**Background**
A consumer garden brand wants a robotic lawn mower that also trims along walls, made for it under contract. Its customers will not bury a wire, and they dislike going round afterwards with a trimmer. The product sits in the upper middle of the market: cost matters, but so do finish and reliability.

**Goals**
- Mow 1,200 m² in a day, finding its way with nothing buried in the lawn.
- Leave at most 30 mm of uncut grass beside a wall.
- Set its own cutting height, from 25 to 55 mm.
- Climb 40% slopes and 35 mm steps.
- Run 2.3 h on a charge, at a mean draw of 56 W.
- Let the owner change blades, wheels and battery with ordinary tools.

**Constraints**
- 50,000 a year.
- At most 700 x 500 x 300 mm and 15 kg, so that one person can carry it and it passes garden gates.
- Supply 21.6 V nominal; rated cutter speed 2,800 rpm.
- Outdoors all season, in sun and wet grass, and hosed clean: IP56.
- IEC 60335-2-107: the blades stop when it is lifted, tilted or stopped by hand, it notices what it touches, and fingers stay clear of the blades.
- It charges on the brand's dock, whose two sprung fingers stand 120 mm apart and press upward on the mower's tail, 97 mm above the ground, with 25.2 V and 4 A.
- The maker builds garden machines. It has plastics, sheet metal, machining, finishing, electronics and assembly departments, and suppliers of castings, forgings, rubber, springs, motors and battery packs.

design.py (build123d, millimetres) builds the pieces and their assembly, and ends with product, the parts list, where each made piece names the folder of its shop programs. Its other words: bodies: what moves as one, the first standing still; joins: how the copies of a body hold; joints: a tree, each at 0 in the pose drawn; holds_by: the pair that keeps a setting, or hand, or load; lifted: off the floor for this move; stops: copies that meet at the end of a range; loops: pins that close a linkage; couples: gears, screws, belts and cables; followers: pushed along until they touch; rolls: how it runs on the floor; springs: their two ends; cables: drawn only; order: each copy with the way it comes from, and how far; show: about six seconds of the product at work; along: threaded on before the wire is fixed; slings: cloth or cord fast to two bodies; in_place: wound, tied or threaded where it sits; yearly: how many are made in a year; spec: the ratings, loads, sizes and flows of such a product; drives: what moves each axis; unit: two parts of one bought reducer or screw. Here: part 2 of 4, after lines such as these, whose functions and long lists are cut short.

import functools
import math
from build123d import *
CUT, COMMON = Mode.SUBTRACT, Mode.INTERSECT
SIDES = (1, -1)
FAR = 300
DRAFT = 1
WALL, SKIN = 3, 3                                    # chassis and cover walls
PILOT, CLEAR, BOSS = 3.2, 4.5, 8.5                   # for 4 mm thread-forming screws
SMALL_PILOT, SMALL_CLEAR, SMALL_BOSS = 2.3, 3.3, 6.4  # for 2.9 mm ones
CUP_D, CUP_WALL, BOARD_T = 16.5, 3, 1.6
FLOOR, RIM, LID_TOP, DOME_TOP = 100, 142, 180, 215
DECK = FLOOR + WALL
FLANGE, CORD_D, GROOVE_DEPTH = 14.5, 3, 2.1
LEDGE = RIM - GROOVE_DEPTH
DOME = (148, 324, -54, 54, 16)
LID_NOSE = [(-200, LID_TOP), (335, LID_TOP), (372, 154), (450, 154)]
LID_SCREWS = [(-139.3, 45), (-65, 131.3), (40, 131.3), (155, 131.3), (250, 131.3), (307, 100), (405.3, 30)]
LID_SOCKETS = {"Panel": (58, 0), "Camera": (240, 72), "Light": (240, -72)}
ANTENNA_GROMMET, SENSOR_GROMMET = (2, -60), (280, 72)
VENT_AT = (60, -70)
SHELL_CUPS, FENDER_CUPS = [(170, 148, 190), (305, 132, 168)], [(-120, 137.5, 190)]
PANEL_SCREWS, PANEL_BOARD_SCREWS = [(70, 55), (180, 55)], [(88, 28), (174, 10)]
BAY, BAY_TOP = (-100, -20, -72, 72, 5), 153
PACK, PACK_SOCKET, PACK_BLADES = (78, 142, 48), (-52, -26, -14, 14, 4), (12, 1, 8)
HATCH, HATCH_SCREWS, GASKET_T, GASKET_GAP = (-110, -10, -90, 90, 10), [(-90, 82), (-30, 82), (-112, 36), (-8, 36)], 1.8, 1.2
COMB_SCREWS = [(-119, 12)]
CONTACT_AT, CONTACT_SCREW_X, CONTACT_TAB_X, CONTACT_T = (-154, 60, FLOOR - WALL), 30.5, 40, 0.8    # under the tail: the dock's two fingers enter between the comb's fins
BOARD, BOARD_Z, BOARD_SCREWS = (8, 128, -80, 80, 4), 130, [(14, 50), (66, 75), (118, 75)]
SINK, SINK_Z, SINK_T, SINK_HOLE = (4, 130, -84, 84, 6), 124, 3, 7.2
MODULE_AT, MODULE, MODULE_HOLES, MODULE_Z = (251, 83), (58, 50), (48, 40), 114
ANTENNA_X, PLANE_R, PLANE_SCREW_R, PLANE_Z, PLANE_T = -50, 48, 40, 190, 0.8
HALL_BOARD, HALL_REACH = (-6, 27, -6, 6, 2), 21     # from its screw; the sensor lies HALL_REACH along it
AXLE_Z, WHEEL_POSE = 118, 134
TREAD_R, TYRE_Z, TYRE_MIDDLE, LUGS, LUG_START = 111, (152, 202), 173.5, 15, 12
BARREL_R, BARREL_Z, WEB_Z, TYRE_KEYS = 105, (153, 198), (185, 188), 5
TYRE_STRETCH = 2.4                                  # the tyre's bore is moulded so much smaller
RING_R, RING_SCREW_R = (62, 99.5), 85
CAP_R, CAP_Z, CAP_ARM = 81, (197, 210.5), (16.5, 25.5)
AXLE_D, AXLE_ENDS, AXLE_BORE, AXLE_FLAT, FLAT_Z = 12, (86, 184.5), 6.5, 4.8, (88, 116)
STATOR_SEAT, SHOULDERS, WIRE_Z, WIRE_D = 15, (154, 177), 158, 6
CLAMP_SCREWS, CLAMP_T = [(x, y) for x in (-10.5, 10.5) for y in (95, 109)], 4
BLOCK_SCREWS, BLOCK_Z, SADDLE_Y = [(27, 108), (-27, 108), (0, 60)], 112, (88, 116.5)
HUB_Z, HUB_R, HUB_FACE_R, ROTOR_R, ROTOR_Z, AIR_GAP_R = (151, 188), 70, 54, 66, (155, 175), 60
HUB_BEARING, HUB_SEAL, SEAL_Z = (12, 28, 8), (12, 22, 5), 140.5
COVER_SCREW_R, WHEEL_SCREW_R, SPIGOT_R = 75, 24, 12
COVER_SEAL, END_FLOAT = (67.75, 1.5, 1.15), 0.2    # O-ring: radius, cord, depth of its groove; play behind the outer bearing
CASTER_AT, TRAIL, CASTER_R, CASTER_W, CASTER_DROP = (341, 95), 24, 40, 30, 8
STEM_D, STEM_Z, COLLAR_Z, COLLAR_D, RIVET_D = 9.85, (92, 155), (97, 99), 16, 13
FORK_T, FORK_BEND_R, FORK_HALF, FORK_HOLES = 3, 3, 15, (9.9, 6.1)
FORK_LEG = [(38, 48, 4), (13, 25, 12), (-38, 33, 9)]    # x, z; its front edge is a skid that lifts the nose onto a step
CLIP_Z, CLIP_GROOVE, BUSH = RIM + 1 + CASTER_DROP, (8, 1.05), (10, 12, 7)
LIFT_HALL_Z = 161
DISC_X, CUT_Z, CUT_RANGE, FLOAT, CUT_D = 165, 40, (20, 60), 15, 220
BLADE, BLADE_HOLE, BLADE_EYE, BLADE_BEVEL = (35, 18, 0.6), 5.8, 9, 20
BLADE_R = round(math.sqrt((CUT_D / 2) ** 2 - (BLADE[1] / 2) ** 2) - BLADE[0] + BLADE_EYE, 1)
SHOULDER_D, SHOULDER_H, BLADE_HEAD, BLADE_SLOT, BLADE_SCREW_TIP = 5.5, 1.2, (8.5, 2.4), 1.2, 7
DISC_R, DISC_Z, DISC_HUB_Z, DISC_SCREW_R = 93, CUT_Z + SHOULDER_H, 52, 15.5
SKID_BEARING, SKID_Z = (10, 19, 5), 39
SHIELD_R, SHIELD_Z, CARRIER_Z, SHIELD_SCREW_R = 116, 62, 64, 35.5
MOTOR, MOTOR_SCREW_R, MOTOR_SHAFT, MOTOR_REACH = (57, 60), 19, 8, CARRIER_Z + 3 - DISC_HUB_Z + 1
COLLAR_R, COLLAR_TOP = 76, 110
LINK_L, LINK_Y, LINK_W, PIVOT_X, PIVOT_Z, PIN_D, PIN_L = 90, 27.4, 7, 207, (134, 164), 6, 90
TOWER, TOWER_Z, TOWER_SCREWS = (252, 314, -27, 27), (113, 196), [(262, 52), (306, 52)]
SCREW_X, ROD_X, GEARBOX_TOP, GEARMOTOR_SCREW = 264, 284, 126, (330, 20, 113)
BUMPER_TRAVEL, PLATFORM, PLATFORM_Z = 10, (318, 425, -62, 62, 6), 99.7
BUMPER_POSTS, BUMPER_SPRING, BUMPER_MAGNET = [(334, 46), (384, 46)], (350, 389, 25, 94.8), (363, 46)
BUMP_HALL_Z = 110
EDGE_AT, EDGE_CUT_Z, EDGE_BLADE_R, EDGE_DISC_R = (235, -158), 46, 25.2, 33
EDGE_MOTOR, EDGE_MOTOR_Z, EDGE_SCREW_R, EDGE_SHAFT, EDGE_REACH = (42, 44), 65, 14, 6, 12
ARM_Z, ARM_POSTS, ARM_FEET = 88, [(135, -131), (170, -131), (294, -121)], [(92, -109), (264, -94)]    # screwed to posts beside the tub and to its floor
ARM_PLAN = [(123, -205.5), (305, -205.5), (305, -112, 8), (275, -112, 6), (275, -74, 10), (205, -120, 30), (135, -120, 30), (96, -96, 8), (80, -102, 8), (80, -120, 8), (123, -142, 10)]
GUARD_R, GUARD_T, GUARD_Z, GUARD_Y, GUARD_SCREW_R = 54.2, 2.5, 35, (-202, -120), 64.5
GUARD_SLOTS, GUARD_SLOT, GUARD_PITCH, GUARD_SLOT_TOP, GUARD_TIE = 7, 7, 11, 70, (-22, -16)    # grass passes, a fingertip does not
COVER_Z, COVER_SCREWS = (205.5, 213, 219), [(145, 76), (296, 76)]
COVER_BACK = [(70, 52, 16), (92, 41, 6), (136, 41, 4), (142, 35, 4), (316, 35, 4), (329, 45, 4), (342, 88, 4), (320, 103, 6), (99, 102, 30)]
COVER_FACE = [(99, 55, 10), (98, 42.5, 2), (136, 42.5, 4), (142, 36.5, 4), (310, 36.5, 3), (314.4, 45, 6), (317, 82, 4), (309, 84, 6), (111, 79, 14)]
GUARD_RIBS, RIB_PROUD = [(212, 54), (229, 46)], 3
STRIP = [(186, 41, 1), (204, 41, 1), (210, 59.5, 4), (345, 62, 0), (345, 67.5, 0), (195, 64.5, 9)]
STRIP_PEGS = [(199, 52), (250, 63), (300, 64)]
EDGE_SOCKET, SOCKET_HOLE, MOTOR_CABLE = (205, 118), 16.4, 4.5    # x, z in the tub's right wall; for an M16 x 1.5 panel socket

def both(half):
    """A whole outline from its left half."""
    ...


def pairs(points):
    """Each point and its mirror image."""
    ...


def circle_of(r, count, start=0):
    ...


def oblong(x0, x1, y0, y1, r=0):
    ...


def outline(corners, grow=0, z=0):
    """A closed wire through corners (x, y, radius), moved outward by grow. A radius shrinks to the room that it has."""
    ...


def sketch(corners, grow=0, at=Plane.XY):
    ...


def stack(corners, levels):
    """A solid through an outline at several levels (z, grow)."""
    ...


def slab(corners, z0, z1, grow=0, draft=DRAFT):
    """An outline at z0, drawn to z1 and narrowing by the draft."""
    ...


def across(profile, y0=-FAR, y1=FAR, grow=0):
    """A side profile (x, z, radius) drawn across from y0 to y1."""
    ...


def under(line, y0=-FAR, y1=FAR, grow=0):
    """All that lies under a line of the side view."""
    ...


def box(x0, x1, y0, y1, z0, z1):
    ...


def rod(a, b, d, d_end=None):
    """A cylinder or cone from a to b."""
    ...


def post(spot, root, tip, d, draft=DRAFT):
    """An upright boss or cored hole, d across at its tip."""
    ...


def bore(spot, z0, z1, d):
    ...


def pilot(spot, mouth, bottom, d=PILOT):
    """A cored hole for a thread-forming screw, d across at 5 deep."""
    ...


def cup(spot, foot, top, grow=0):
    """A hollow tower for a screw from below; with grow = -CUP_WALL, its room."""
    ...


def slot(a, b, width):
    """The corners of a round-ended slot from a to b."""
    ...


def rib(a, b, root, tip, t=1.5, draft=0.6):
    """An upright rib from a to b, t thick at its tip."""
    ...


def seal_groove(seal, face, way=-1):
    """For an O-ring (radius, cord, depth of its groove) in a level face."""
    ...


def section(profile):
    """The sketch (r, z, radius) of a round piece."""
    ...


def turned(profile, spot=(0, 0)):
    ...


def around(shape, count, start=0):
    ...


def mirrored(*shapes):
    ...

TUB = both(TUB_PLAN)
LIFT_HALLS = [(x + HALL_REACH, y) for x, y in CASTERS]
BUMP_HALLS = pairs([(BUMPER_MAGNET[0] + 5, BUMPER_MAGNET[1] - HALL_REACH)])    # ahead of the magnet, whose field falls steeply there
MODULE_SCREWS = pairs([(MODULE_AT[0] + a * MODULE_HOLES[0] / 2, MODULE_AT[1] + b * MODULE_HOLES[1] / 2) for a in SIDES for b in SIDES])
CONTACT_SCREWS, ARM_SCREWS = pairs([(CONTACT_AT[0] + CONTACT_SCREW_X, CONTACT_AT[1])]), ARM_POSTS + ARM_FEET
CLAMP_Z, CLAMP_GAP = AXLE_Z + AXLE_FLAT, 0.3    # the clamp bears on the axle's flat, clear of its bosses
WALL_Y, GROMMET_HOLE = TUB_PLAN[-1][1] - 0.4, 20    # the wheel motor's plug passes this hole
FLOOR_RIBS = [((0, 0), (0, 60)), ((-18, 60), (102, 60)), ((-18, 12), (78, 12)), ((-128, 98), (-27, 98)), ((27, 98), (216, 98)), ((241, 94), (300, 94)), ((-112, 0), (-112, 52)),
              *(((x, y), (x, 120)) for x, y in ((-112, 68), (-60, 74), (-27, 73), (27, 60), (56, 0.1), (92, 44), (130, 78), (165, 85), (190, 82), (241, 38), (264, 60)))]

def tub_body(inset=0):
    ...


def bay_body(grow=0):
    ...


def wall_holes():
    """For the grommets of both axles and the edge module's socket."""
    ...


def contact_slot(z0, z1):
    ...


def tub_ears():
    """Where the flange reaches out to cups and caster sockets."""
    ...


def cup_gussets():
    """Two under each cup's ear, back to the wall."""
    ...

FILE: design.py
def make_tub():
    cups = pairs(SHELL_CUPS + FENDER_CUPS)
    with BuildPart() as tub:
        add([tub_body() & box(-FAR, 500, -FAR, FAR, 0, LEDGE - 1), slab(TUB, LEDGE - WALL, LEDGE, FLANGE, 0)])
        add([slab(ear, LEDGE - WALL, LEDGE, draft=0) for ear in tub_ears()] + cup_gussets())
        add([rib((x, y), (x + dx, y + dy), LEDGE - 1, FLOOR + 2, 1.8) for (x, y), (dx, dy) in zip(ARM_POSTS, ((0, 17), (0, 17), (-14, 9)))])
        # the seal's groove between two lips
        add(slab(TUB, LEDGE - 1, RIM, 3.8, 0))
        add([tub_body(WALL), slab(TUB, LEDGE, RIM + 1, 2.3, 0).cut(slab(TUB, LEDGE - 1, RIM + 2, -1.5, 0))], mode=CUT)
        # battery bay, open downward, and the collar round the cutting deck
        add([bay_body(WALL), turned([(0, FLOOR + 1), (COLLAR_R + 3, FLOOR + 1), (COLLAR_R + 2.8, COLLAR_TOP), (0, COLLAR_TOP)], (DISC_X, 0))])
        add([bay_body(), post((DISC_X, 0), FLOOR - 1, COLLAR_TOP + 1, 2 * COLLAR_R), slab(oblong(*PACK_SOCKET), 150, 160, draft=0)], mode=CUT)
        # floor ribs
        add(mirrored(*(rib(a, b, DECK - 1, DECK + 9, 1.6) & tub_body(WALL / 2) for a, b in FLOOR_RIBS)))
        # lid screws, cups for the covers, bosses for the edge module
        add([shape for spot in pairs(LID_SCREWS) for shape in (post(spot, LEDGE - 1, RIM - 13, BOSS), bore(spot, LEDGE - 1, RIM, BOSS))])
        add([cup(spot, LEDGE - 1, spot[2]) for spot in cups] + [post(spot, LEDGE - 1, FLOOR, BOSS, 0.6) for spot in ARM_POSTS])
        add([pilot(spot, RIM + 1, RIM - 11) for spot in pairs(LID_SCREWS)] + [pilot(spot, FLOOR - 1, LEDGE - WALL - 2) for spot in ARM_POSTS], mode=CUT)
        add([cup(spot, LEDGE - 1, spot[2], -CUP_WALL) for spot in cups] + [bore(spot, spot[2] - 5, spot[2] + 1, CLEAR) for spot in cups], mode=CUT)
        # caster sockets, tied to the wall, with a post for each lift sensor
        x, y = CASTER_AT
        add(mirrored(post(CASTER_AT, LEDGE - 1, FLOOR, 17.5, 0.6), bore(CASTER_AT, LEDGE - 1, RIM, 18), post(LIFT_HALLS[0], LEDGE - 1, LIFT_HALL_Z, SMALL_BOSS),
                     *(rib((x + k * 5, y - 5), (x + k * 16, 66), LEDGE - 1, FLOOR + 2, 1.8) for k in SIDES)))
        seat = BUSH[1] / 2 - 0.03
        add(mirrored(turned([(0, 95), (seat, 95), (seat, FLOOR + BUSH[2]), (5.75, FLOOR + BUSH[2]), (5.4, RIM - BUSH[2]), (seat, RIM - BUSH[2]), (seat, 145), (0, 145)], CASTER_AT),
                     pilot(LIFT_HALLS[0], LIFT_HALL_Z + 1, RIM, SMALL_PILOT)), mode=CUT)
        # bosses that take screws from above
        above = [*((s, BLOCK_Z) for s in pairs(BLOCK_SCREWS)), *((s, TOWER_Z[0]) for s in pairs(TOWER_SCREWS + [GEARMOTOR_SCREW]))]
        small = [*((s, BOARD_Z) for s in pairs(BOARD_SCREWS)), *((s, MODULE_Z) for s in MODULE_SCREWS), *((s, BUMP_HALL_Z) for s in BUMP_HALLS)]
        add([post(s, DECK - 1, z, BOSS) for s, z in above] + [post(s, DECK - 1, z, SMALL_BOSS) for s, z in small])
        add([rib((x - 6, y), (x + 6, y), DECK - 1, SINK_Z, 1.6) for x, y in pairs(BOARD_SCREWS)])
        add([pilot(s, z + 1, DECK - 0.5) for s, z in above] + [pilot(s, z + 1, max(DECK - 0.5, z - 20), SMALL_PILOT) for s, z in small], mode=CUT)
        # bosses that take screws from below, the bumper's guide posts and spring lugs
        below = pairs(HATCH_SCREWS + COMB_SCREWS + BUMPER_POSTS) + CONTACT_SCREWS + ARM_FEET
        x0, _, y, z = BUMPER_SPRING
        add([post(s, DECK - 1, FLOOR + 13, BOSS) for s in below])
        lug = rib((x0 - 7, y), (x0 - 0.1, y), FLOOR + 1, z - 4.7, 2.8).cut(under([(x0 - 1, z - 5), (x0 + 1, z - 3)]))
        add([post(s, FLOOR + 1, PLATFORM_Z - WALL - 0.3, BOSS - 0.1, 0.6) for s in pairs(BUMPER_POSTS)] + mirrored(lug))
        add([pilot(s, FLOOR - 4, FLOOR + 11) for s in below] + mirrored(contact_slot(95, 105)), mode=CUT)
        add([hole & box(-FAR, FAR, -WALL_Y - 2, WALL_Y + 2, 0, FAR) for hole in wall_holes()], mode=CUT)
    return tub.part


def lid_body(inset=0):
    low = slab(TUB, RIM + 1 - 2 * bool(inset), LID_TOP + 5, -1 - inset, 3) & under([(x, z - inset) for x, z in LID_NOSE])
    return low.fuse(slab(oblong(*DOME), LID_TOP - 8, DOME_TOP - inset, -inset, 3))


PLANE_SCREWS = [(ANTENNA_X + x, y) for x, y in circle_of(PLANE_SCREW_R, 3)]
LID_HOLE, VENT_HOLE, VENT_CORD, VENT_GROOVE = 12, 10, 1.5, 1.15


def make_lid():
    with BuildPart() as lid:
        add([lid_body(), slab(TUB, RIM, RIM + WALL, FLANGE, 0)])
        add(lid_body(WALL), mode=CUT)
        add([rib((x, -118), (x, 118), LID_TOP - 1, LID_TOP - 12, 1.6) for x in (-75, -25, 30, 85, 135)] + mirrored(rib((-126, 42), (135, 42), LID_TOP - 1, LID_TOP - 11, 1.6)))
        add([post(spot, LID_TOP - 1, PLANE_Z, SMALL_BOSS) for spot in PLANE_SCREWS])
        add([pilot(spot, PLANE_Z + 1, LID_TOP, SMALL_PILOT) for spot in PLANE_SCREWS] + [bore(spot, RIM - 1, RIM + 4, CLEAR) for spot in pairs(LID_SCREWS)], mode=CUT)
        for spots, d in (([ANTENNA_GROMMET, *pairs([SENSOR_GROMMET])], LID_HOLE), (LID_SOCKETS.values(), SOCKET_HOLE), ([VENT_AT], VENT_HOLE)):
            add([bore(spot, LID_TOP - 4, LID_TOP + 1, d) for spot in spots], mode=CUT)
    return lid.part


def make_lid_seal():
    path = outline(TUB, 0.4, LEDGE + CORD_D / 2)
    return Solid.sweep(Face(Wire.make_circle(CORD_D / 2, Plane(path @ 0, z_dir=path % 0))), path)


def hatch_ears():
    """For the screws along the hatch's long edges."""
    return [slot((x, y), ((HATCH[0] + HATCH[1]) / 2, y), 13) for x, y in pairs(HATCH_SCREWS[2:])]


def make_hatch():
    top = FLOOR - GASKET_GAP
    with BuildPart() as hatch:
        extrude(sketch(oblong(*HATCH), at=Plane.XY.offset(top - WALL)), WALL, dir=(0, 0, 1))
        add([slab(ear, top - WALL, top, draft=0) for ear in hatch_ears()])
        add(slab(oblong(*BAY), top - 1, DECK, -0.3).cut(slab(oblong(*BAY), top - 2, DECK + 1, -2.3, -DRAFT)))
        add([rib((BAY[0] + 1, y), (BAY[1] - 1, y), top - 1, DECK, 1.8) for y in (-36, 0, 36)] + [bore(spot, top - 1, FLOOR, BOSS) for spot in pairs(HATCH_SCREWS)])
        add([post(spot, 90, 105, CLEAR) for spot in pairs(HATCH_SCREWS)], mode=CUT)
    return hatch.part


GASKET_OUTSIDE, GASKET_INSIDE = (BAY[0] - 7, BAY[1] + 7, -77.3, 77.3, 8), BAY


def make_hatch_gasket():
    with BuildPart() as gasket:
        extrude(sketch(oblong(*GASKET_OUTSIDE)), GASKET_T, dir=(0, 0, 1))
        extrude(sketch(oblong(*GASKET_INSIDE)), GASKET_T, dir=(0, 0, 1), mode=CUT)
    return gasket.part


CONTACT_W, CONTACT_TAB, CONTACT_BEND_R = 14, (6.3, 16), 1.6    # the tab takes a 6.3 mm blade receptacle


def make_charge_contact():
    t, r, x = CONTACT_T, CONTACT_BEND_R, CONTACT_TAB_X
    with BuildPart() as contact:
        extrude(sketch(both([(x - 4, CONTACT_W / 2), (0, CONTACT_W / 2, 2)])), t, dir=(0, 0, 1))
        add(across([(x - 6, 0), (x + r + t, 0, r + t), (x + r + t, CONTACT_TAB[1]), (x + r, CONTACT_TAB[1]), (x + r, t, r), (x - 6, t)], -CONTACT_TAB[0] / 2, CONTACT_TAB[0] / 2))
        with Locations((CONTACT_SCREW_X, 0)):
            Hole(CLEAR / 2)
    return contact.part


CLAMP = (-19, 19, FLAT_Z[0] + 0.2, FLAT_Z[1] - 0.2, 3)
BLOCK_PLAN = [(34, SADDLE_Y[1], 3), (34, 101, 6), (12, 84, 10), (9.5, 53, 5)]


def make_axle_block(cast=False):
    """Takes the wheel's torque and its overhung load to three bosses that stand far apart. cast: before its holes are tapped."""
    (y0, y1), foot, top, r = SADDLE_Y, BLOCK_Z, CLAMP_Z - CLAMP_GAP, AXLE_D / 2 + 0.03
    with BuildPart() as block:
        add(slab([*BLOCK_PLAN, *((-x, y, corner) for x, y, corner in reversed(BLOCK_PLAN))], foot, foot + WALL, draft=2))
        # saddle, with a belly under the axle
        add([slab(oblong(-9.5, 9.5, y0, y1 - 0.3, 1.5), foot + 1, top - 1, draft=2), slab(oblong(-8, 8, y0 - 7, y1 - 0.3, 2), foot + 1, foot - 3.3, draft=2)])
        add([post(spot, foot + 1, top, 8.6, 2) for spot in CLAMP_SCREWS])
        add([rib((-31, y1 - 2), (31, y1 - 2), foot + 1, top - 2, 2.2, 2), *(rib((k * 8, y0 + 2), (k * 7.4, 60), foot + 1, top - 2, 2.2, 2) for k in SIDES)])
        add([across([(-r - 0.25, top + 2), (-r, AXLE_Z), (r, AXLE_Z), (r + 0.25, top + 2)], y0 - 4, FAR), rod((0, y0 - 4, AXLE_Z), (0, FAR, AXLE_Z), 2 * r)], mode=CUT)
        add([post(spot, foot + WALL + 1, foot - 1, CLEAR, 2) for spot in BLOCK_SCREWS], mode=CUT)
        add([post(spot, top + 1, foot - 1, 2.5, 1.5) if cast else bore(spot, top + 1, foot - 1, 4) for spot in CLAMP_SCREWS], mode=CUT)
    return block.part


def make_axle_clamp():
    with BuildPart() as clamp:
        extrude(sketch(oblong(*CLAMP)), CLAMP_T, dir=(0, 0, 1))
        with Locations(*CLAMP_SCREWS):
            Hole(CLEAR / 2)
    return clamp.part


def make_heat_sink():
    with BuildPart() as sink:
        extrude(sketch(oblong(*SINK)), SINK_T, dir=(0, 0, 1))
        with Locations(*pairs(BOARD_SCREWS)):
            Hole(SINK_HOLE / 2)
    return sink.part


def make_ground_plane():
    with BuildPart() as plane:
        with BuildSketch():
            Circle(PLANE_R)
            with PolarLocations(PLANE_SCREW_R, 3):
                Circle(SMALL_CLEAR / 2, mode=CUT)
        extrude(amount=PLANE_T)
    return plane.part


def circuit_board(corners, holes):
    with BuildPart() as board:
        extrude(sketch(corners), BOARD_T, dir=(0, 0, 1))
        with Locations(*holes):
            Hole(1.6)
    return board.part


PANEL_BOARD = both([(180, 16, 1.5), (166, 16, 1.5), (166, 36, 1.5), (82, 36, 1.5), (82, 13, 1.5), (52, 13, 1.5)])


def make_drive_board():
    return circuit_board(oblong(*BOARD), pairs(BOARD_SCREWS))


def make_panel_board():
    return circuit_board(PANEL_BOARD, pairs(PANEL_BOARD_SCREWS))


def make_hall_board():
    return circuit_board(oblong(*HALL_BOARD), [(0, 0)])


# ---------------------------------------------------------------- drive wheels
def make_tyre():
    inner, outer = TYRE_Z
    seat, lip = BARREL_R - TYRE_STRETCH, BARREL_Z[1]
    with BuildPart() as tyre:
        revolve(section([(seat, inner), (TREAD_R - 1, inner, 1.5), (TREAD_R, TYRE_MIDDLE), (TREAD_R - 1, outer, 1.5), (RING_R[1] + 0.8, outer), (RING_R[1] + 0.6, outer - 1.2),
                         (96, outer - 1.2), (96, lip), (seat, lip)]), Axis.Z)
        # two staggered rows of lugs
        lug = [(TREAD_R - 3, -5.5), (TREAD_R + 0.5, -3.6), (AXLE_Z - 0.03, -1.8, 0.8), (AXLE_Z - 0.03, 1.8, 0.8), (TREAD_R + 0.5, 3.6), (TREAD_R - 3, 5.5)]
        add(around(stack(lug, [(TYRE_MIDDLE, 0), (outer - 0.6, -0.3)]), LUGS, LUG_START))
        add(around(stack(lug, [(TYRE_MIDDLE, 0), (inner + 0.6, -0.3)]), LUGS, LUG_START + 180 / LUGS))
        add(around(tyre_key(TYRE_STRETCH + 1), TYRE_KEYS, LUG_START), mode=CUT)
    return tyre.part


def tyre_key(root=2):
    return slab(oblong(BARREL_R - root, BARREL_R + 2.2, -2, 2), TYRE_Z[0] - 1, WEB_Z[0], draft=0.6)


def make_rim():
    (z0, z1), (w0, w1), face = BARREL_Z, WEB_Z, HUB_Z[1]
    with BuildPart() as rim:
        revolve(section([(SPIGOT_R + 0.1, face), (HUB_FACE_R + 0.4, face), (HUB_FACE_R + 0.5, w0), (BARREL_R - 3.4, w0), (BARREL_R - 2.6, z0), (BARREL_R, z0), (BARREL_R - 0.5, z1), (BARREL_R - 3, z1),
                         (BARREL_R - 3.3, w1), (HUB_FACE_R + 3, w1), (HUB_FACE_R + 2, face + 3, 1.5), (SPIGOT_R + 0.1, face + 3)]), Axis.Z)
        # ribs and keys
        add(turned([(HUB_R + 2, w0 + 1), (HUB_R + 2.4, 167), (HUB_R + 4.2, 167), (HUB_R + 4.6, w0 + 1)]))
        add(around(rib((HUB_R + 3.5, 0), (BARREL_R - 2, 0), w0 + 1, 168, 1.6), 12, 15))
        add([key & box(-FAR, FAR, -FAR, FAR, z0, w0 - 1) for key in around(tyre_key(), TYRE_KEYS, LUG_START)])
        add([bore(spot, 180, 195, CLEAR) for spot in circle_of(WHEEL_SCREW_R, 4) + circle_of(RING_SCREW_R, 4, 60)], mode=CUT)
        add(around(box(CAP_R - 3.6, CAP_R + 0.35, -6.5, 6.5, 180, 195), 4), mode=CUT)
    return rim.part


def cap_arm():
    tip, root = CAP_ARM
    return both([(CAP_R, tip, 4), (root, root - 0.5, 60), (-root, root - 0.5, 60), (-CAP_R, tip, 4)])


def make_wheel_ring():
    r0, r1 = RING_R
    with BuildPart() as ring:
        revolve(section([(r1, 200.8), (r1 - 0.1, 202.6, 0.8), (71, 204.5, 2), (r0 + 0.3, 198.5), (r0, 193), (r0 + 2, 193), (r0 + 2.3, 197.4), (71.8, 202.2), (96, 200.8)]), Axis.Z)
        add(around(slab(cap_arm(), CAP_Z[0] - 0.5, 206, 0.7, -3), 4)[:2], mode=CUT)
        add([post(spot, 202.4, WEB_Z[1], BOSS) for spot in circle_of(RING_SCREW_R, 4, 60)])
        add([pilot(spot, WEB_Z[1] - 1, 201) for spot in circle_of(RING_SCREW_R, 4, 60)], mode=CUT)
    return ring.part


def cap_body(inset=0):
    low, top = CAP_Z
    arms = []
    for angle, crown, tip, shoulder in ((0, top, 205.5, 203), (90, top - 3.5, 204.5, 202.4)):
        arch = across([(-90, 190), (90, 190), (90, tip - 1 - inset), (0, crown + 3 - inset, 420), (-90, tip - 1 - inset)])
        arms.append((stack(cap_arm(), [(low - inset, -inset), (shoulder - inset / 2, -0.3 - inset), (top + 2 - inset / 2, -9 - inset)]) & arch).rotate(Axis.Z, angle))
    return arms[0].fuse(arms[1])


BARB_Z, CAP_BADGE = WEB_Z[0] - 0.1, (29, 211.6)


def make_wheel_cap():
    low, top = CAP_Z
    with BuildPart() as cap:
        add(cap_body())
        add(cap_body(2), mode=CUT)
        add(post((0, 0), top - 0.6, CAP_BADGE[1], CAP_BADGE[0]))
        # centre tube that stands on the rim, and four snap legs
        add(turned([(13.3, HUB_Z[1] + 3), (14.7, HUB_Z[1] + 3), (15, top - 0.4), (13, top - 0.4)]))
        leg = [(CAP_R - 1.6, low + 1), (CAP_R - 1.1, BARB_Z - 3), (CAP_R - 0.1, BARB_Z - 3), (CAP_R + 0.95, BARB_Z - 0.5), (CAP_R + 0.95, BARB_Z), (CAP_R + 0.1, BARB_Z), (CAP_R - 0.1, low + 1)]
        add(around(across(leg, -7, 7) & slab(oblong(70, 90, -6, 6), low + 2, 180), 4))
    return cap.part


def make_axle():
    """Hollow, for the motor's cable."""
    (z0, z1), (s0, s1), r, big, way = AXLE_ENDS, SHOULDERS, AXLE_D / 2, STATOR_SEAT / 2 + 0.01, AXLE_BORE / 2
    with BuildPart() as axle:
        revolve(section([(way + 0.3, z1), (r - 0.5, z1), (r, z1 - 0.5), (r, s1), (big - 0.3, s1), (big, s1 - 0.3), (big, s0), (r, s0), (r, z0 + 0.5), (r - 0.5, z0),
                         (way + 0.3, z0), (way, z0 + 0.3), (way, z1 - 0.3)]), Axis.Z)
        add([box(-10, 10, AXLE_FLAT, 10, *FLAT_Z), rod((0, 0, WIRE_Z), (0, 10, WIRE_Z), WIRE_D)], mode=CUT)
    return axle.part


HUB_STOCK, WHEEL_HOLE = 0.6, 12    # on the die castings' turned faces; depth of the wheel's screw holes

def make_hub_shell(stock=0):
    """The motor's turning case, which carries the wheel. With stock: as cast."""
    (z0, z1), s1, seat = HUB_Z, SHOULDERS[1], HUB_BEARING[1] / 2 - stock
    lean, floor, step = stock and 0.4, s1 + HUB_BEARING[2] + END_FLOAT, WEB_Z[0] - 0.5
    with BuildPart() as shell:
        revolve(section([(0, z1 + 3), (SPIGOT_R - 0.3, z1 + 3), (SPIGOT_R, z1), (HUB_FACE_R - 0.4, z1, 1.5), (HUB_FACE_R, step, 0.8), (HUB_R - 0.8, step, 2), (HUB_R, z0),
                         (ROTOR_R - stock, z0), (ROTOR_R - stock - lean, ROTOR_Z[1] - stock / 2), (ROTOR_R - 1.5, ROTOR_Z[1] - stock / 2), (ROTOR_R - 1.9, step - 2.8, 1.5),
                         (HUB_FACE_R - 3, step - 2.8, 1), (HUB_FACE_R - 3.4, floor, 1), (18, floor, 1), (17.5, s1), (seat, s1),
                         (seat - lean / 2, floor - stock / 2), (11.5, floor - stock / 2), (11, z1 - 1), (0, z1 - 1)]), Axis.Z)
        add([post(spot, z0, z0 + 14, 9, 2) for spot in circle_of(COVER_SCREW_R, 4, 45)] + around(rib((HUB_R - 2, 0), (COVER_SCREW_R - 2, 0), z0, z0 + 13, 4, 2), 4, 45))
        add([post(spot, floor + 1, 173, 8, 2) for spot in circle_of(WHEEL_SCREW_R, 4)])
        add([post(spot, z0 - 1, z0 + 11.5, 3.2, 1.5) for spot in circle_of(COVER_SCREW_R, 4, 45)], mode=CUT)
        add([post(spot, z1 + 1, z1 - 8, 2.5, 1.5) if stock else tapped_hole(spot, z1, -WHEEL_HOLE) for spot in circle_of(WHEEL_SCREW_R, 4)], mode=CUT)
    return shell.part


def tapped_hole(spot, mouth, depth, d=4, core=3.3):
    """Threaded to 3 short of the drilled depth, which ends in the drill's point."""
    way = math.copysign(1, depth)
    return turned([(0, mouth), (d / 2, mouth), (d / 2, mouth + depth - 3 * way), (core / 2, mouth + depth - 3 * way), (core / 2, mouth + depth), (0, mouth + depth + way * 0.3 * core)], spot)


def make_hub_cover(stock=0):
    """Carries the inner bearing and the lip seal. With stock: as cast."""
    z0, s0, lean, spigot = HUB_Z[0], SHOULDERS[0], stock and 0.3, ROTOR_R - 0.03 + stock
    seat, seal, floor = HUB_BEARING[1] / 2 - stock, HUB_SEAL[1] / 2 - stock, s0 - HUB_BEARING[2] + stock / 2
    with BuildPart() as lid:
        revolve(section([(seal - lean, SEAL_Z - 0.5), (16.5, SEAL_Z - 0.5, 1), (17.5, z0 - 3, 1), (HUB_R - 0.1, z0 - 3), (HUB_R, z0), (spigot, z0), (spigot - lean / 3, z0 + 1.7), (spigot - 0.5, z0 + 2.2),
                         (ROTOR_R - 3, z0 + 2.2), (ROTOR_R - 3.3, z0), (17.8, z0), (17.5, s0), (seat, s0), (seat - lean, floor), (seal, floor)]), Axis.Z)
        add([*around(slab(slot((HUB_R - 2, 0), (COVER_SCREW_R, 0), 10), z0, z0 - 3, draft=2), 4, 45), slab(oblong(HUB_R - 3, HUB_R + 0.2, -6, 6), z0, z0 - 3, draft=0.6)])  # ears, gate land
        add([seal_groove(COVER_SEAL, z0), *(post(spot, z0 + 1, z0 - 4, CLEAR, 2) for spot in circle_of(COVER_SCREW_R, 4, 45))], mode=CUT)
    return lid.part


# ---------------------------------------------------------------- casters
FORK_GAP, FORK_ROOT = CASTER_W / 2 + 0.4, COLLAR_Z[0] - FORK_T - FORK_BEND_R
AXLE_CLIP, AXLE_GRIP = (5, 11, 0.7), 2 * (FORK_GAP + FORK_T) + 0.4    # DIN 6799: groove, outside, thickness


def fork_leg():
    """Its outline (x, z, radius) from the end of the bend down."""
    return [(FORK_HALF, FORK_ROOT), (FORK_HALF, FORK_ROOT - 5, 6), *FORK_LEG, (-FORK_HALF, FORK_ROOT - 5, 6), (-FORK_HALF, FORK_ROOT)]


def make_caster_fork():
    top, t, r, inner = COLLAR_Z[0], FORK_T, FORK_BEND_R, FORK_GAP
    bridge = [(inner, 80), (inner + t, 80), (inner + t, top, r + t), (-inner - t, top, r + t), (-inner - t, 80), (-inner, 80), (-inner, top - t, r), (inner, top - t, r)]
    with BuildPart() as fork:
        extrude(sketch(bridge, at=Plane.YZ), FORK_HALF, both=True)
        add(box(-FAR, FAR, -FAR, FAR, 0, FORK_ROOT), mode=CUT)
        add(mirrored(across(fork_leg(), inner, inner + t)))
        add([bore((0, 0), 80, 100, FORK_HOLES[0]), rod((-TRAIL, -30, CASTER_R), (-TRAIL, 30, CASTER_R), FORK_HOLES[1])], mode=CUT)
    return fork.part


def make_caster_wheel():
    r, w = CASTER_R, CASTER_W / 2
    half = [(3.13, 0), (3.3, w), (6, w), (6.3, 1.5), (r - 4, 1.5), (r - 3.7, w - 1), (r - 1.4, w - 1, 1), (r - 0.3, 7, 30), (r, 0)]
    with BuildPart() as wheel:
        revolve(section(both(half)), Axis.Z)
        add([copy for side in SIDES for copy in around(rib((5.5, 0), (r - 3, 0), side, side * 8, 1.6), 6)])
    return wheel.part


def stem_profile(groove=True, riveted=True):
    """Its tail is riveted over under the fork."""
    (z0, z1), (c0, c1), r, root, clip = STEM_Z, COLLAR_Z, STEM_D / 2, CLIP_GROOVE[0] / 2, CLIP_Z + CLIP_GROOVE[1]
    face = c0 - FORK_T
    end = face - (face - z0) * (RIVET_D / STEM_D) ** 2
    tail = [(0, z0), (RIVET_D / 2, z0), (RIVET_D / 2, face), (r, face)] if riveted else [(0, end), (r - 0.3, end), (r, end + 0.3)]
    return [*tail, (r, c0), (COLLAR_D / 2, c0), (COLLAR_D / 2, c1), (r, c1), *[(r, CLIP_Z), (root, CLIP_Z), (root, clip), (r, clip)] * groove, (r, z1 - 0.5), (r - 0.5, z1), (0, z1)]


def make_caster_stem(riveted=True):
    with BuildPart() as stem:
        revolve(section(stem_profile(riveted=riveted)), Axis.Z)
    return stem.part


# ---------------------------------------------------------------- cutting deck, about the disc's axis
LUG_X = PIVOT_X - DISC_X
MOTOR_SEAL = (25.5, 2, 1.55)    # O-ring: radius, cord, depth of its groove
BEAD_Z = (68, 70)    # the bellows' bead is squeezed between shield and carrier


def make_carrier():
    z, r, side = CARRIER_Z, MOTOR[0] / 2, TOWER[3]
    with BuildPart() as carrier:
        revolve(section([(11, z), (48, z), (48.3, BEAD_Z[1]), (56, BEAD_Z[1]), (56, BEAD_Z[1] + 2.6), (45.8, BEAD_Z[1] + 2.6), (45.5, z + 3),
                         (r + 3.6, z + 3), (r + 2.9, 122), (r + 1, 122), (r + 0.3, z + 3), (11, z + 3)]), Axis.Z)
        add(seal_groove(MOTOR_SEAL, z + 3), mode=CUT)
        cheek = across([(14, z + 2), (39.6, z + 2), (39.6, BEAD_Z[1] + 2), (LUG_X + 7.2, BEAD_Z[1] + 2), (LUG_X + 6.2, PIVOT_Z[1] + 7, 6), (LUG_X - 7, PIVOT_Z[1] + 7, 6), (19, 120)], 15, 30)
        add(mirrored((cheek & rib((10, side - 2), (70, side - 2), z, 175, 2.4, 0.52)).cut(post((0, 0), 125, z + 3, 2 * r + 2.4, 0.3))))
        add([rib((39.5, -side + 2), (39.5, side - 2), z + 2, 126, 1.8), *(post(spot, z + 2, z + 14, BOSS) for spot in circle_of(SHIELD_SCREW_R, 3, 60))])
        add([pilot(spot, z - 1, z + 12) for spot in circle_of(SHIELD_SCREW_R, 3, 60)] + [bore(spot, z - 1, z + 4, CLEAR) for spot in circle_of(MOTOR_SCREW_R, 4, 45)], mode=CUT)
        add([rod((LUG_X, -40, at), (LUG_X, 40, at), PIN_D + 0.2) for at in PIVOT_Z], mode=CUT)
    return carrier.part


SHIELD_MOUTH = [(60, 30), (150, 30), (150, SHIELD_Z - 3.5), (78, SHIELD_Z - 3.5)]


def make_deck_shield():
    r, z = SHIELD_R, SHIELD_Z
    with BuildPart() as shield:
        revolve(section([(25, CARRIER_Z), (41.5, CARRIER_Z), (42.5, z), (50.5, z), (50.7, BEAD_Z[0]), (52.5, BEAD_Z[0]), (52.7, z), (r - 1, z, 6), (r, CUT_Z),
                         (r - 2.6, CUT_Z), (r - 3.8, z - 3, 3), (43, z - 3), (42, CARRIER_Z - 3), (25, CARRIER_Z - 3)]), Axis.Z)
        add(across(SHIELD_MOUTH), mode=CUT)  # the grass enters here
        add(around(rib((29, 0), (r - 14, 0), z - 0.5, z - 7, 1.6), 12, 15))
        add([bore(spot, 55, 70, CLEAR) for spot in circle_of(SHIELD_SCREW_R, 3, 60)], mode=CUT)
    return shield.part


def band(line, t):
    """The outline of a strip t thick along a line (r, z, radius)."""
    spots = [Vector(*p[:2]) for p in line]
    normals = [(b - a).normalized().cross(Vector(0, 0, 1)) for a, b in zip(spots, spots[1:])]
    sides = [[], []]
    for k, p in enumerate(spots):
        n0, n1 = normals[max(k - 1, 0)], normals[min(k, len(normals) - 1)]
        n = (n0 + n1) / (1 + n0.dot(n1)) * (t / 2)
        for way, side in zip(SIDES, sides):
            side.append(((p + n * way).X, (p + n * way).Y, len(line[k]) > 2 and line[k][2] + way * math.copysign(t / 2, n0.cross(n1).Z)))
    return sides[0] + sides[1][::-1]


BELLOWS_T, CUFF_T = 0.8, 1.5    # in 40 Shore A the folds roll under 3 N, a third of what the deck's weight leaves over
BELLOWS = [(50, sum(BEAD_Z) / 2), (58, sum(BEAD_Z) / 2, 1.2), (59.5, 98, 2), (64.5, 98, 2), (66, 76, 2), (71, 76, 2),
           (COLLAR_R - 1, COLLAR_TOP + 0.75), (COLLAR_R + 3.45, COLLAR_TOP + 0.75), (COLLAR_R + 3.6, DECK + 0.5)]


def make_bellows():
    with BuildPart() as bellows:
        revolve(section(band(BELLOWS, BELLOWS_T)), Axis.Z)
        revolve(section(band(BELLOWS[-3:], CUFF_T)), Axis.Z)
        add(turned(oblong(49, 55, BEAD_Z[0] - 0.2, BEAD_Z[1] + 0.2)))
    return bellows.part


HUB_FLANGE, HUB_BORE, SET_SCREW_Z, SHAFT_FLAT = (21, 6), MOTOR_SHAFT, 61, 0.5


def make_disc_hub():
    """The centre screw draws it against the end of the motor's shaft; the set screw on the flat drives it."""
    z, (r, t), stub = DISC_HUB_Z, HUB_FLANGE, SKID_BEARING[0] / 2
    shaft = HUB_BORE / 2
    with BuildPart() as hub:
        revolve(section([(CLEAR / 2, SKID_Z + 0.1), (stub - 0.4, SKID_Z + 0.1), (stub, SKID_Z + 0.5), (stub, SKID_Z + 5), (6.4, SKID_Z + 5),
                         (6.4, z - 3.5), (7.65, z - 3.5), (7.95, z - 3.2), (7.95, z), (r, z), (r, z + t),
                         (8, z + t), (8, CARRIER_Z + 1), (shaft + 0.3, CARRIER_Z + 1), (shaft, CARRIER_Z + 0.7), (shaft, z - 1), (CLEAR / 2, z - 1)]), Axis.Z)
        with PolarLocations(DISC_SCREW_R, 3, 60):
            Hole(2, depth=FAR)
        add(rod((0, 0, SET_SCREW_Z), (0, 10, SET_SCREW_Z), 4), mode=CUT)
    return hub.part


INSERT_HOLE, INSERT_L, INSERT_FLANGE = 5.6, 6, (8, 1)    # for M4 heat-set inserts of 6.3, whose flange lies on top: no blade can pull one out


def insert_bosses(r, count, z):
    spots = circle_of(r, count)
    return [post(spot, z + 1, z + INSERT_L, 11) for spot in spots], [bore(spot, z - 1, z + 9, INSERT_HOLE) for spot in spots]


def make_blade_disc():
    z, top = DISC_Z, DISC_HUB_Z
    bosses, holes = insert_bosses(BLADE_R, 3, z)
    with BuildPart() as disc:
        revolve(section([(8.05, top), (26, top), (52, z + 3), (DISC_R - 2.5, z + 3), (DISC_R - 2.3, z + 6), (DISC_R - 0.3, z + 6), (DISC_R, z), (51.5, z), (25.5, top - 3), (8.05, top - 3)]), Axis.Z)
        add(bosses + around(rib((45, 0), (DISC_R - 1.5, 0), z + 2.9, z + 5.5, 1.8), 6, 30))
        add(holes + [bore(spot, z, top + 1, CLEAR) for spot in circle_of(DISC_SCREW_R, 3, 60)], mode=CUT)
    return disc.part


SKID_LOW = CUT_Z - 8 - SKID_Z
SKID_RIBS, SKID_RIB_TOP, SKID_RIB_KNEE, SKID_RIB_END = 12, 4.5, 30, 76    # they keep the plate off the blade screws while it lifts the deck


def make_sliding_disc(staked=True):
    """Its bearing is pressed down onto a shoulder at z = 0, which takes the knocks from the ground, and the rim is then heat-staked over the outer ring."""
    seat, width, low = SKID_BEARING[1] / 2 - 0.03, SKID_BEARING[2], SKID_LOW
    rim = [(seat, width), (8.6, width), (8.6, width + 0.8)] if staked else [(seat, width + 1), (seat + 0.3, width + 1.4), (10.6, width + 1.4), (10.6, width + 0.8)]
    web = turned([(11, -1), (20, -1), (36, low + 1), (SKID_RIB_END, low + 1), (SKID_RIB_KNEE, SKID_RIB_TOP), (11, SKID_RIB_TOP)])
    with BuildPart() as disc:
        revolve(section([(8.5, -2.5), (8.5, 0), (seat, 0), *rim, (12.3, width + 0.8), (12.6, 0.5), (20, 0.5), (36, low + 2.5),
                         (DISC_R, low + 2.5), (DISC_R, low + 0.8), (DISC_R - 1.5, low), (35.5, low), (19.5, -2.5)]), Axis.Z)
        add(around(rib((0, 0), (DISC_R, 0), low, width, 1.6) & web, SKID_RIBS, 180 / SKID_RIBS))
        add(bore((BLADE_R, 0), -10, 10, 12), mode=CUT)  # each blade screw comes out through here
    return disc.part


def blade_outline():
    return oblong(-BLADE_EYE, BLADE[0] - BLADE_EYE, -BLADE[1] / 2, BLADE[1] / 2, 0.5)


def make_blade():
    w, t = BLADE[1] / 2, BLADE[2]
    run = 2 * t / math.tan(math.radians(BLADE_BEVEL))
    with BuildPart() as blade:
        extrude(sketch(blade_outline()), t, dir=(0, 0, 1))
        Hole(BLADE_HOLE / 2)
        add(mirrored(Solid.extrude(sketch([(w, 0), (w, 2 * t), (w - run, 2 * t)], at=Plane.YZ.offset(-20)), (60, 0, 0))), mode=CUT)
    return blade.part


def blade_screw_profile(shank=4):
    (d, h), top = BLADE_HEAD, BLADE_SCREW_TIP
    return [(0, -h), (d / 2 - 1, -h), (d / 2, -h + 1), (d / 2, 0), (SHOULDER_D / 2, 0), (SHOULDER_D / 2, SHOULDER_H), (shank / 2, SHOULDER_H), (shank / 2, top), (0, top)]


def make_blade_screw():
    with BuildPart() as screw:
        revolve(section(blade_screw_profile()), Axis.Z)
        add(box(-6, 6, -BLADE_SLOT / 2, BLADE_SLOT / 2, -5, BLADE_SLOT - BLADE_HEAD[1]), mode=CUT)
    return screw.part


def make_link():
    """Flat, with a hub at each end; z points outward."""
    with BuildPart() as link:
        add(slab(slot((0, 0), (LINK_L, 0), 11), 0, 4))
        add([post((x, 0), 0, LINK_W, 12.5) for x in (0, LINK_L)] + [rib((5, 0), (LINK_L - 5, 0), 3, LINK_W - 0.5, 2)])
        with Locations((0, 0), (LINK_L, 0)):
            Hole(PIN_D / 2 - 0.03)
    return link.part


def make_lift_tower():
    (x0, x1, y0, y1), (low, top) = TOWER, TOWER_Z
    with BuildPart() as tower:
        add([slab(oblong(x0, x1, y0, y1, 1), low + 1, top + WALL, draft=0.6), slab(oblong(x0 - 0.5, x1 + 0.5, -58, 58, 5), low, low + WALL, draft=0)])
        add(slab(oblong(x0 - 10, x1 + 10, y0, y1), low - 1, top, -3.2, 0.6), mode=CUT)
        add([post((ROD_X, 0), top + 1, top + 10, 12), *mirrored(rib((ROD_X, y1 - 2), (ROD_X, 56), low + 1, low + 6, 1.8))])
        add([bore((ROD_X, 0), top - 1, top + 11, PIN_D - 0.06), bore((SCREW_X, 0), top - 1, top + 4, 5.2), *(bore(spot, low - 1, low + 4, CLEAR) for spot in pairs(TOWER_SCREWS))], mode=CUT)
        add([rod((PIVOT_X + LINK_L, -40, z), (PIVOT_X + LINK_L, 40, z), PIN_D + 0.2) for z in PIVOT_Z], mode=CUT)
    return tower.part


SLIDER_Z = (GEARBOX_TOP + CUT_Z - CUT_RANGE[0], TOWER_Z[1] - CUT_RANGE[1] + CUT_Z)
YOKE_X, YOKE_H, YOKE_POST, NUT = 227, 12, 9, (14, 7.5)
REST_Z = PIVOT_Z[1] - YOKE_H / 2
YOKE_STOP = REST_Z + YOKE_H + FLOAT
YOKE_GUIDE = oblong(YOKE_X - YOKE_POST / 2, YOKE_X + YOKE_POST / 2, -YOKE_POST / 2, YOKE_POST / 2, 1.5)


def make_lift_slider():
    """The movable stop on which the deck rests."""
    (low, top), part = SLIDER_Z, REST_Z - 1.5
    with BuildPart() as slider:
        add(slab(both([(ROD_X + 8, 9, 5), (SCREW_X, 14, 20), (YOKE_X - 8, 9, 3)]), REST_Z - 3, REST_Z, draft=0))
        add([post((x, 0), part, end, d, 0.6) for x, d in ((SCREW_X, 19.5), (ROD_X, 11.5)) for end in (low, top)])
        add([slab(YOKE_GUIDE, REST_Z - 1, YOKE_STOP, 0, 0.55), *mirrored(rib((YOKE_X - 6, 6.5), (SCREW_X - 6, 6.5), part, low + 1, 2))])
        add(pilot((YOKE_X, 0), YOKE_STOP + 1, REST_Z - 0.5), mode=CUT)
        add([bore((SCREW_X, 0), low - 1, low + NUT[1], NUT[0] - 0.06), post((SCREW_X, 0), top + 1, low + NUT[1] - 1, 12.5)], mode=CUT)
        add([post((ROD_X, 0), end, part, PIN_D + 0.2, 0.6) for end in (low - 1, top + 1)], mode=CUT)
    return slider.part


def make_float_yoke():
    """Holds the deck's upper pin, rests on the slider and is free to rise on its post."""
    top = REST_Z + YOKE_H
    with BuildPart() as yoke:
        add(slab(oblong(PIVOT_X - 7, YOKE_X + 7.4, -7.4, 7.4, 2), REST_Z, top, draft=0.6))
        add([slab(YOKE_GUIDE, REST_Z - 1, top + 1, 0.17, 0.55), yoke_slot()], mode=CUT)
    return yoke.part


def yoke_slot():
    z, way = PIVOT_Z[1], PIN_D / 2 + 0.08
    return Plane.XZ * slab(oblong(PIVOT_X - 12, YOKE_X - 7.6, z - way, z + way, 1), 8, -40, draft=-0.55)


# ---------------------------------------------------------------- edge module
GUARD_SCREWS = [(EDGE_AT[0] + side * GUARD_SCREW_R, EDGE_AT[1]) for side in SIDES]


def make_edge_arm():
    z, well, out = ARM_Z, EDGE_MOTOR[0] / 2 + 0.3, -COVER_Z[0]
    (rear, middle, front), (heel, toe), (ahead, behind) = ARM_POSTS, ARM_FEET, GUARD_SCREWS
    ribs = [(heel, rear), (rear, middle), (middle, (212, -127)), ((212, -127), toe), (toe, (268, -121)), ((250, -121), front),
            (front, ahead), (middle, behind), (behind, ahead), (toe, EDGE_AT), (rear, (rear[0], -170))]
    with BuildPart() as arm:
        add([slab(ARM_PLAN, z - WALL, z, draft=0), post(EDGE_AT, z - 1, EDGE_MOTOR_Z - WALL, 2 * well + 5.4), *(cup(spot, z - 1, FLOOR) for spot in ARM_SCREWS)])
        add([rib(a, b, z - 1, z + 8, 1.8) for a, b in ribs] + [post(spot, z - 1, z + 9, BOSS) for spot in GUARD_SCREWS])
        add([rib((x, out + 2), (x, -140), z - 1, z - 12, 1.8) for x in (125.5, 156)])
        flange = Solid.extrude(sketch([(out, z - 1), (out, 68), (out + 2.9, 68), (out + 3.1, z - 1)], at=Plane.YZ.offset(120)), (200, 0, 0))
        add(flange & slab(oblong(124, 304, -220, -190), z, 60))
        add([post(EDGE_AT, z + 9, EDGE_MOTOR_Z, 2 * well), bore(EDGE_AT, 55, 70, 16), *(cup(spot, z - 1, FLOOR, -CUP_WALL) for spot in ARM_SCREWS)], mode=CUT)
        add([bore((EDGE_AT[0] + x, EDGE_AT[1] + y), 55, 70, CLEAR) for x, y in circle_of(EDGE_SCREW_R, 3, 30)] + [bore(spot, 95, 105, CLEAR) for spot in ARM_SCREWS], mode=CUT)
        add([rod((x, out - 1, h), (x, out + 4, h), CLEAR) for x, h in COVER_SCREWS] + [pilot(spot, z - WALL - 1, z + 7) for spot in GUARD_SCREWS], mode=CUT)
    return arm.part


def guard_room():
    return post(EDGE_AT, ARM_Z + 30, GUARD_Z + WALL, 2 * GUARD_R, 3)


def guard_slots():
    x, rows = EDGE_AT[0], [sum(GUARD_Y) / 2 + (k - GUARD_SLOTS // 2) * GUARD_PITCH for k in range(GUARD_SLOTS)]
    return [slab(oblong(x + a, x + b, y - GUARD_SLOT / 2, y + GUARD_SLOT / 2), GUARD_Z - 1, GUARD_SLOT_TOP, draft=0.6) for y in rows for a, b in ((-80, GUARD_TIE[0]), (GUARD_TIE[1], 80))]


def make_edge_guard():
    """A slotted basket round and under the blades. The cover closes it outside, and inside it opens under the mower."""
    (x, middle), (y0, y1), top = EDGE_AT, GUARD_Y, ARM_Z - WALL
    with BuildPart() as guard:
        add(post(EDGE_AT, top, GUARD_Z, 2 * (GUARD_R + GUARD_T), 3) & slab(oblong(x - 80, x + 80, y0, y1), top, GUARD_Z, draft=0.6))
        add(slab(oblong(x - GUARD_SCREW_R - 5, x + GUARD_SCREW_R + 5, middle - 6, middle + 6, 3), top - WALL, top, draft=0))
        add([guard_room(), *guard_slots(), *(bore(spot, top - 4, top + 1, CLEAR) for spot in GUARD_SCREWS)], mode=CUT)
    return guard.part


def cover_body(inset=0):
    back, middle, face = COVER_Z
    between = [tuple(a + (b - a) * 0.3 for a, b in zip(p, q)) for p, q in zip(COVER_BACK, COVER_FACE)]
    wires = [outline(COVER_BACK, -inset, back - inset / 5), outline(between, -inset * 1.1, middle - inset / 2), outline(COVER_FACE, -inset * 1.15, face - inset)]
    if not inset:  # the face stands on a small step
        wires[2:] = [outline(COVER_FACE, 0.8, face - 0.9), outline(COVER_FACE, 0, face - 0.8), outline(COVER_FACE, -0.2, face)]
    return Solid.make_loft(wires, ruled=True)


def guard_plan(proud):
    """What the ribs and the strip fill, seen from above: they follow the cover round its front corner."""
    back, _, face = COVER_Z
    return across([(150, back), (332.5 + proud, back), (328 + proud, face - 4 + proud / 2, 10), (316, face + proud, 25), (150, face + proud)], 0, 120)


def make_edge_cover():
    back, _, face = COVER_Z
    with BuildPart() as lid:
        add(cover_body())
        add([stack(slot((x, y), (350, y + 2), 3), [(back, 0.8), (face + 5, -0.3)]) & guard_plan(RIB_PROUD - 0.4 * k).translate((-0.9 * k, 0, 0)) for k, (x, y) in enumerate(GUARD_RIBS, 1)])
        add(cover_body(2.4), mode=CUT)
        add([rib((EDGE_AT[0] + k * 31, 30), (EDGE_AT[0] + k * 31, 110), face, back, 1.3) & cover_body(1.2) for k in SIDES])  # they close the hollow beside the blades
        add([post(spot, face - 1.5, back, BOSS) & cover_body(1.2).fuse(bore(spot, back, back + 3, 10)) for spot in COVER_SCREWS])
        add([pilot(spot, back - 1, back + 10.2) for spot in COVER_SCREWS] + [bore(spot, face - 4, face + 1, 3.15) for spot in STRIP_PEGS], mode=CUT)
    return lid.part


def make_edge_strip():
    back, _, face = COVER_Z
    with BuildPart() as strip:
        add(stack(STRIP, [(back, 0.3), (face + 1, 0), (face + RIB_PROUD + 0.5, -1.2)]) & guard_plan(RIB_PROUD + 0.3).translate((2.5, 0, -0.3)))
        add(cover_body(), mode=CUT)
        add([bore(spot, face - 3, face + 1, 3) for spot in STRIP_PEGS])
    return strip.part


EDGE_HEAD_Z = EDGE_MOTOR_Z - EDGE_REACH - 3.5


def make_edge_disc():
    """Screwed to the end of its motor's shaft, whose flat drives it."""
    z = EDGE_CUT_Z + SHOULDER_H
    bosses, holes = insert_bosses(EDGE_BLADE_R, 2, z)
    with BuildPart() as disc:
        add([post((0, 0), z, z + 3, 2 * EDGE_DISC_R), post((0, 0), z + 1, EDGE_MOTOR_Z - 4.5, 12.5), *bosses, rib((4 - EDGE_BLADE_R, 0), (EDGE_BLADE_R - 4, 0), z + 1, z + INSERT_L - 0.5, 2)])
        add(holes + [bore((0, 0), EDGE_MOTOR_Z - EDGE_REACH, EDGE_MOTOR_Z, EDGE_SHAFT + 0.1).cut(box(-5, 5, EDGE_SHAFT / 2 - SHAFT_FLAT + 0.05, 5, 0, FAR))], mode=CUT)
        add(post((0, 0), EDGE_MOTOR_Z, EDGE_MOTOR_Z - 6, EDGE_SHAFT + 0.2, 6), mode=CUT)  # lead-in
        add([post((0, 0), z - 1, EDGE_HEAD_Z, 6.4), post((0, 0), EDGE_MOTOR_Z - EDGE_REACH + 1, z, SMALL_CLEAR - 0.1)], mode=CUT)
    return disc.part


PLUG_END = 30


def round_part(profile):
    with BuildPart() as part:
        revolve(section(profile), Axis.Z)
    return part.part


def make_tube(inside, outside, length):
    return round_part([(inside / 2, 0), (outside / 2, 0), (outside / 2, length), (inside / 2, length)])


def make_tapping_screw(d, length):
    head = round_part([(0, -length), (0.1 * d, -length), (d / 2, 0.8 * d - length), (d / 2, 0), (0.95 * d, 0), (0.95 * d, 0.48 * d), (0.64 * d, 0.83 * d), (0, 0.83 * d)])
    return head.cut(*around(box(-0.5 * d, 0.5 * d, -0.11 * d, 0.11 * d, 0.4 * d, d), 4)[:2])


def make_button_screw(d=4, length=10):
    head = [(0.95, 0), (0.95, 0.08), (0.86, 0.22), (0.39, 0.55), (0, 0.55)]
    screw = round_part([(0, -length), (0.39 * d, -length), (d / 2, d / 8 - length), (d / 2, 0), *((r * d, z * d) for r, z in head)])
    return screw.cut(slab(circle_of(0.36 * d, 6), 0.22 * d, d, draft=0))


def make_clevis_pin():
    r, (root, _, t), grip = PIN_D / 2 - 0.02, AXLE_CLIP, AXLE_GRIP
    return round_part([(0, -2), (4.5, -2), (5, -1.5), (5, 0), (r, 0), (r, grip), (root / 2, grip), (root / 2, grip + t + 0.04), (r, grip + t + 0.04), (r, 39.5), (r - 0.5, 40), (0, 40)])


def make_pin(length, groove=0):
    """groove: from one end, for a spring's loop."""
    r = PIN_D / 2
    neck = [(r, groove - 0.8), (r - 0.8, groove - 0.6), (r - 0.8, groove + 0.6), (r, groove + 0.8)] if groove else []
    return round_part([(0, 0), (r - 0.5, 0), (r, 0.5), *neck, (r, length - 0.5), (r - 0.5, length), (0, length)])


def make_bearing(size, outer):
    d, big, width = size
    pitch, ball = (d + big) / 2, (big - d) / 4
    race = Solid.make_torus(pitch / 2, ball / 2 + 0.03 * outer).translate((0, 0, width / 2))
    return make_tube(pitch + 0.3, big, width).cut(race) if outer else make_tube(d, pitch - 0.3, width).fuse(race)


def make_stator():
    z0, z1 = ROTOR_Z[0] + 2, ROTOR_Z[1]
    r, inner, outer = STATOR_SEAT / 2, AIR_GAP_R - 14, AIR_GAP_R - 2
    return round_part([(r, 162), (14, 162), (14, 164), (inner, 164), (inner, z0 - 3.5, 2), (outer, z0 - 3.5, 2), (outer, z0), (AIR_GAP_R, z0), (AIR_GAP_R, z1), (outer, z1),
                       (outer, z1 + 3.5, 2), (inner, z1 + 3.5, 2), (inner, 168), (14, 168), (14, 175), (r, 175)])


def make_rotor():
    return round_part(oblong(AIR_GAP_R + 0.6, ROTOR_R - 0.03, *ROTOR_Z))


def make_motor_case(size, shaft, pilot_d, screws):
    """Face on z = 0, shaft downward."""
    r, length, way, gap = size[0] / 2, size[1], shaft / 2 + 0.05, size[0] / 4 + 0.4
    case = round_part([(way, -1.5), (pilot_d / 2, -1.5), (pilot_d / 2, 0), (r, 0, 1), (r, length, 3), (0, length), (0, length - 3),
                       (way, length - 3), (way, length - 11), (gap, length - 11), (gap, 11), (way, 11)])
    return case.cut(*(bore(spot, 0, 9, 4) for spot in screws))


def make_motor_shaft(size, d, reach, tap=0):
    """tap: the thread in its end."""
    r, magnet, length = d / 2 - 0.005, size[0] / 4, size[1]
    shaft = round_part([(0, -reach), (r - 0.4, -reach), (r, 0.4 - reach), (r, 11.1), (magnet, 11.1), (magnet, length - 11.1), (r, length - 11.1), (r, length - 3.1), (0, length - 3.1)])
    shaft = shaft.cut(box(-5, 5, d / 2 - SHAFT_FLAT, 5, -reach, -3))
    return shaft.cut(bore((0, 0), -reach, 8.5 - reach, tap)) if tap else shaft


def make_gearmotor():
    x, y, z = GEARMOTOR_SCREW
    with BuildPart() as case:
        add([slab(oblong(SCREW_X - 14, 296, -16, 16, 3), DECK, GEARBOX_TOP, draft=0), rod((290, 0, 116), (346, 0, 116), 24), slab(slot((x, -y), (x, y), 10), z, z + WALL, draft=0)])
        add([bore((SCREW_X, 0), GEARBOX_TOP - 15, GEARBOX_TOP, 6.1), *(bore(spot, z, z + WALL, CLEAR) for spot in pairs([(x, y)]))], mode=CUT)
    return case.part


def make_lead_screw():
    low, top = GEARBOX_TOP, TOWER_Z[1]
    return round_part([(0, low - 14.9), (3, low - 14.9), (3, low + 0.1), (4, low + 0.1), (4, top - 0.6), (2.5, top - 0.6), (2.5, top + 3), (0, top + 3)])


def make_insert():
    r, (d, t) = INSERT_HOLE / 2 + 0.03, INSERT_FLANGE
    return round_part([(2, -INSERT_L - t), (d / 2, -INSERT_L - t), (d / 2, -INSERT_L), (r, -INSERT_L), (r, 0), (2.15, 0), (2.15, -0.8), (2, -1)])


def make_set_screw():
    return round_part([(0, -5), (1.25, -5), (2, -4.25), (2, 0), (0, 0)]).cut(slab(circle_of(1.15, 6), -2, 1, draft=0))


def make_bush():
    d, big, length = BUSH
    return round_part([(d / 2 + 0.02, -1), (9, -1), (9, 0), (big / 2, 0), (big / 2, length - 1), (d / 2 + 0.02, length - 1)])


def make_e_clip(groove, outside, t):
    mouth = [(0, 0), (0.75, -0.56), (1.2, -0.56), (1.2, 0.56), (0.75, 0.56)]
    return make_tube(groove, outside, t).cut(slab([(x * groove, y * groove) for x, y in mouth], -1, 2, draft=0))


def make_socket():
    """Its flange stands on a sealing washer, 1 above z = 0."""
    return round_part([(0, -10), (7.2, -10), (8, -9.2), (8, 1), (10.5, 1), (10.5, 4), (6, 4), (6, 12.5), (5.5, 13), (0, 13)])


def make_plug():
    return round_part([(6, 4.8), (7.5, 4.8), (7.5, 17), (6.5, 18), (6.5, 25), (3.5, PLUG_END), (0, PLUG_END), (0, 14), (6, 14)])


def make_socket_nut():
    return slab(circle_of(11, 6), 0, 3, draft=0).cut(bore((0, 0), 0, 3, 16))


def pack_blades():
    length, t, depth = PACK_BLADES
    x, top = sum(PACK_SOCKET[:2]) / 2, DECK + PACK[2]
    return [box(x - length / 2, x + length / 2, y - t / 2, y + t / 2, top - depth, top + 1) for y in (-9, -3, 3, 9)]


def make_battery():
    x0, x1, y0, y1, _ = BAY
    return slab(oblong(x0, x1, y0, y1, 7), DECK, DECK + PACK[2], (PACK[0] - x1 + x0) / 2, 0).cut(*pack_blades())


def make_battery_socket():
    """Snaps up into the bay's roof; the pack slides onto its four blades."""
    corners, roof_top = oblong(*PACK_SOCKET), BAY_TOP + WALL + 0.1
    barb = stack(corners, [(roof_top, 0.35), (roof_top + 2, -0.15)]) & box(-FAR, FAR, -6, 6, 0, FAR)
    return slab(corners, DECK + PACK[2] + 0.1, BAY_TOP, 2, 0).fuse(slab(corners, BAY_TOP, BAY_TOP + 11, -0.1, 0), barb, *pack_blades())


def make_grommet(hole, ways, wall=WALL):
    """For a wall about z = 0; ways: (x, y, diameter) of what it grips."""
    r, t = hole / 2, wall / 2
    squeeze = 0.12 * (r - ways[0][2] / 2)
    plug = round_part([(0, -t - 1.5), (r - 0.3, -t - 1.5), (r + 1, -t), (r + squeeze, -t), (r + squeeze, t), (r + 2, t), (r + 2, t + 1.5), (0, t + 1.5)])
    return plug.cut(*(bore(way, -5, 5, way[2]) for way in ways))


def make_o_ring(ring, cord):
    return Solid.make_torus(ring, cord / 2)


def make_vent():
    return round_part([(2, -6), (VENT_HOLE / 2, -6), (VENT_HOLE / 2 + 0.4, -WALL - 0.1), (VENT_HOLE / 2, -WALL - 0.1), (VENT_HOLE / 2, VENT_GROOVE),
                       (7, VENT_GROOVE), (7, 0), (8, 0), (8, 4, 1.5), (0, 4), (0, 2), (2, 2)])
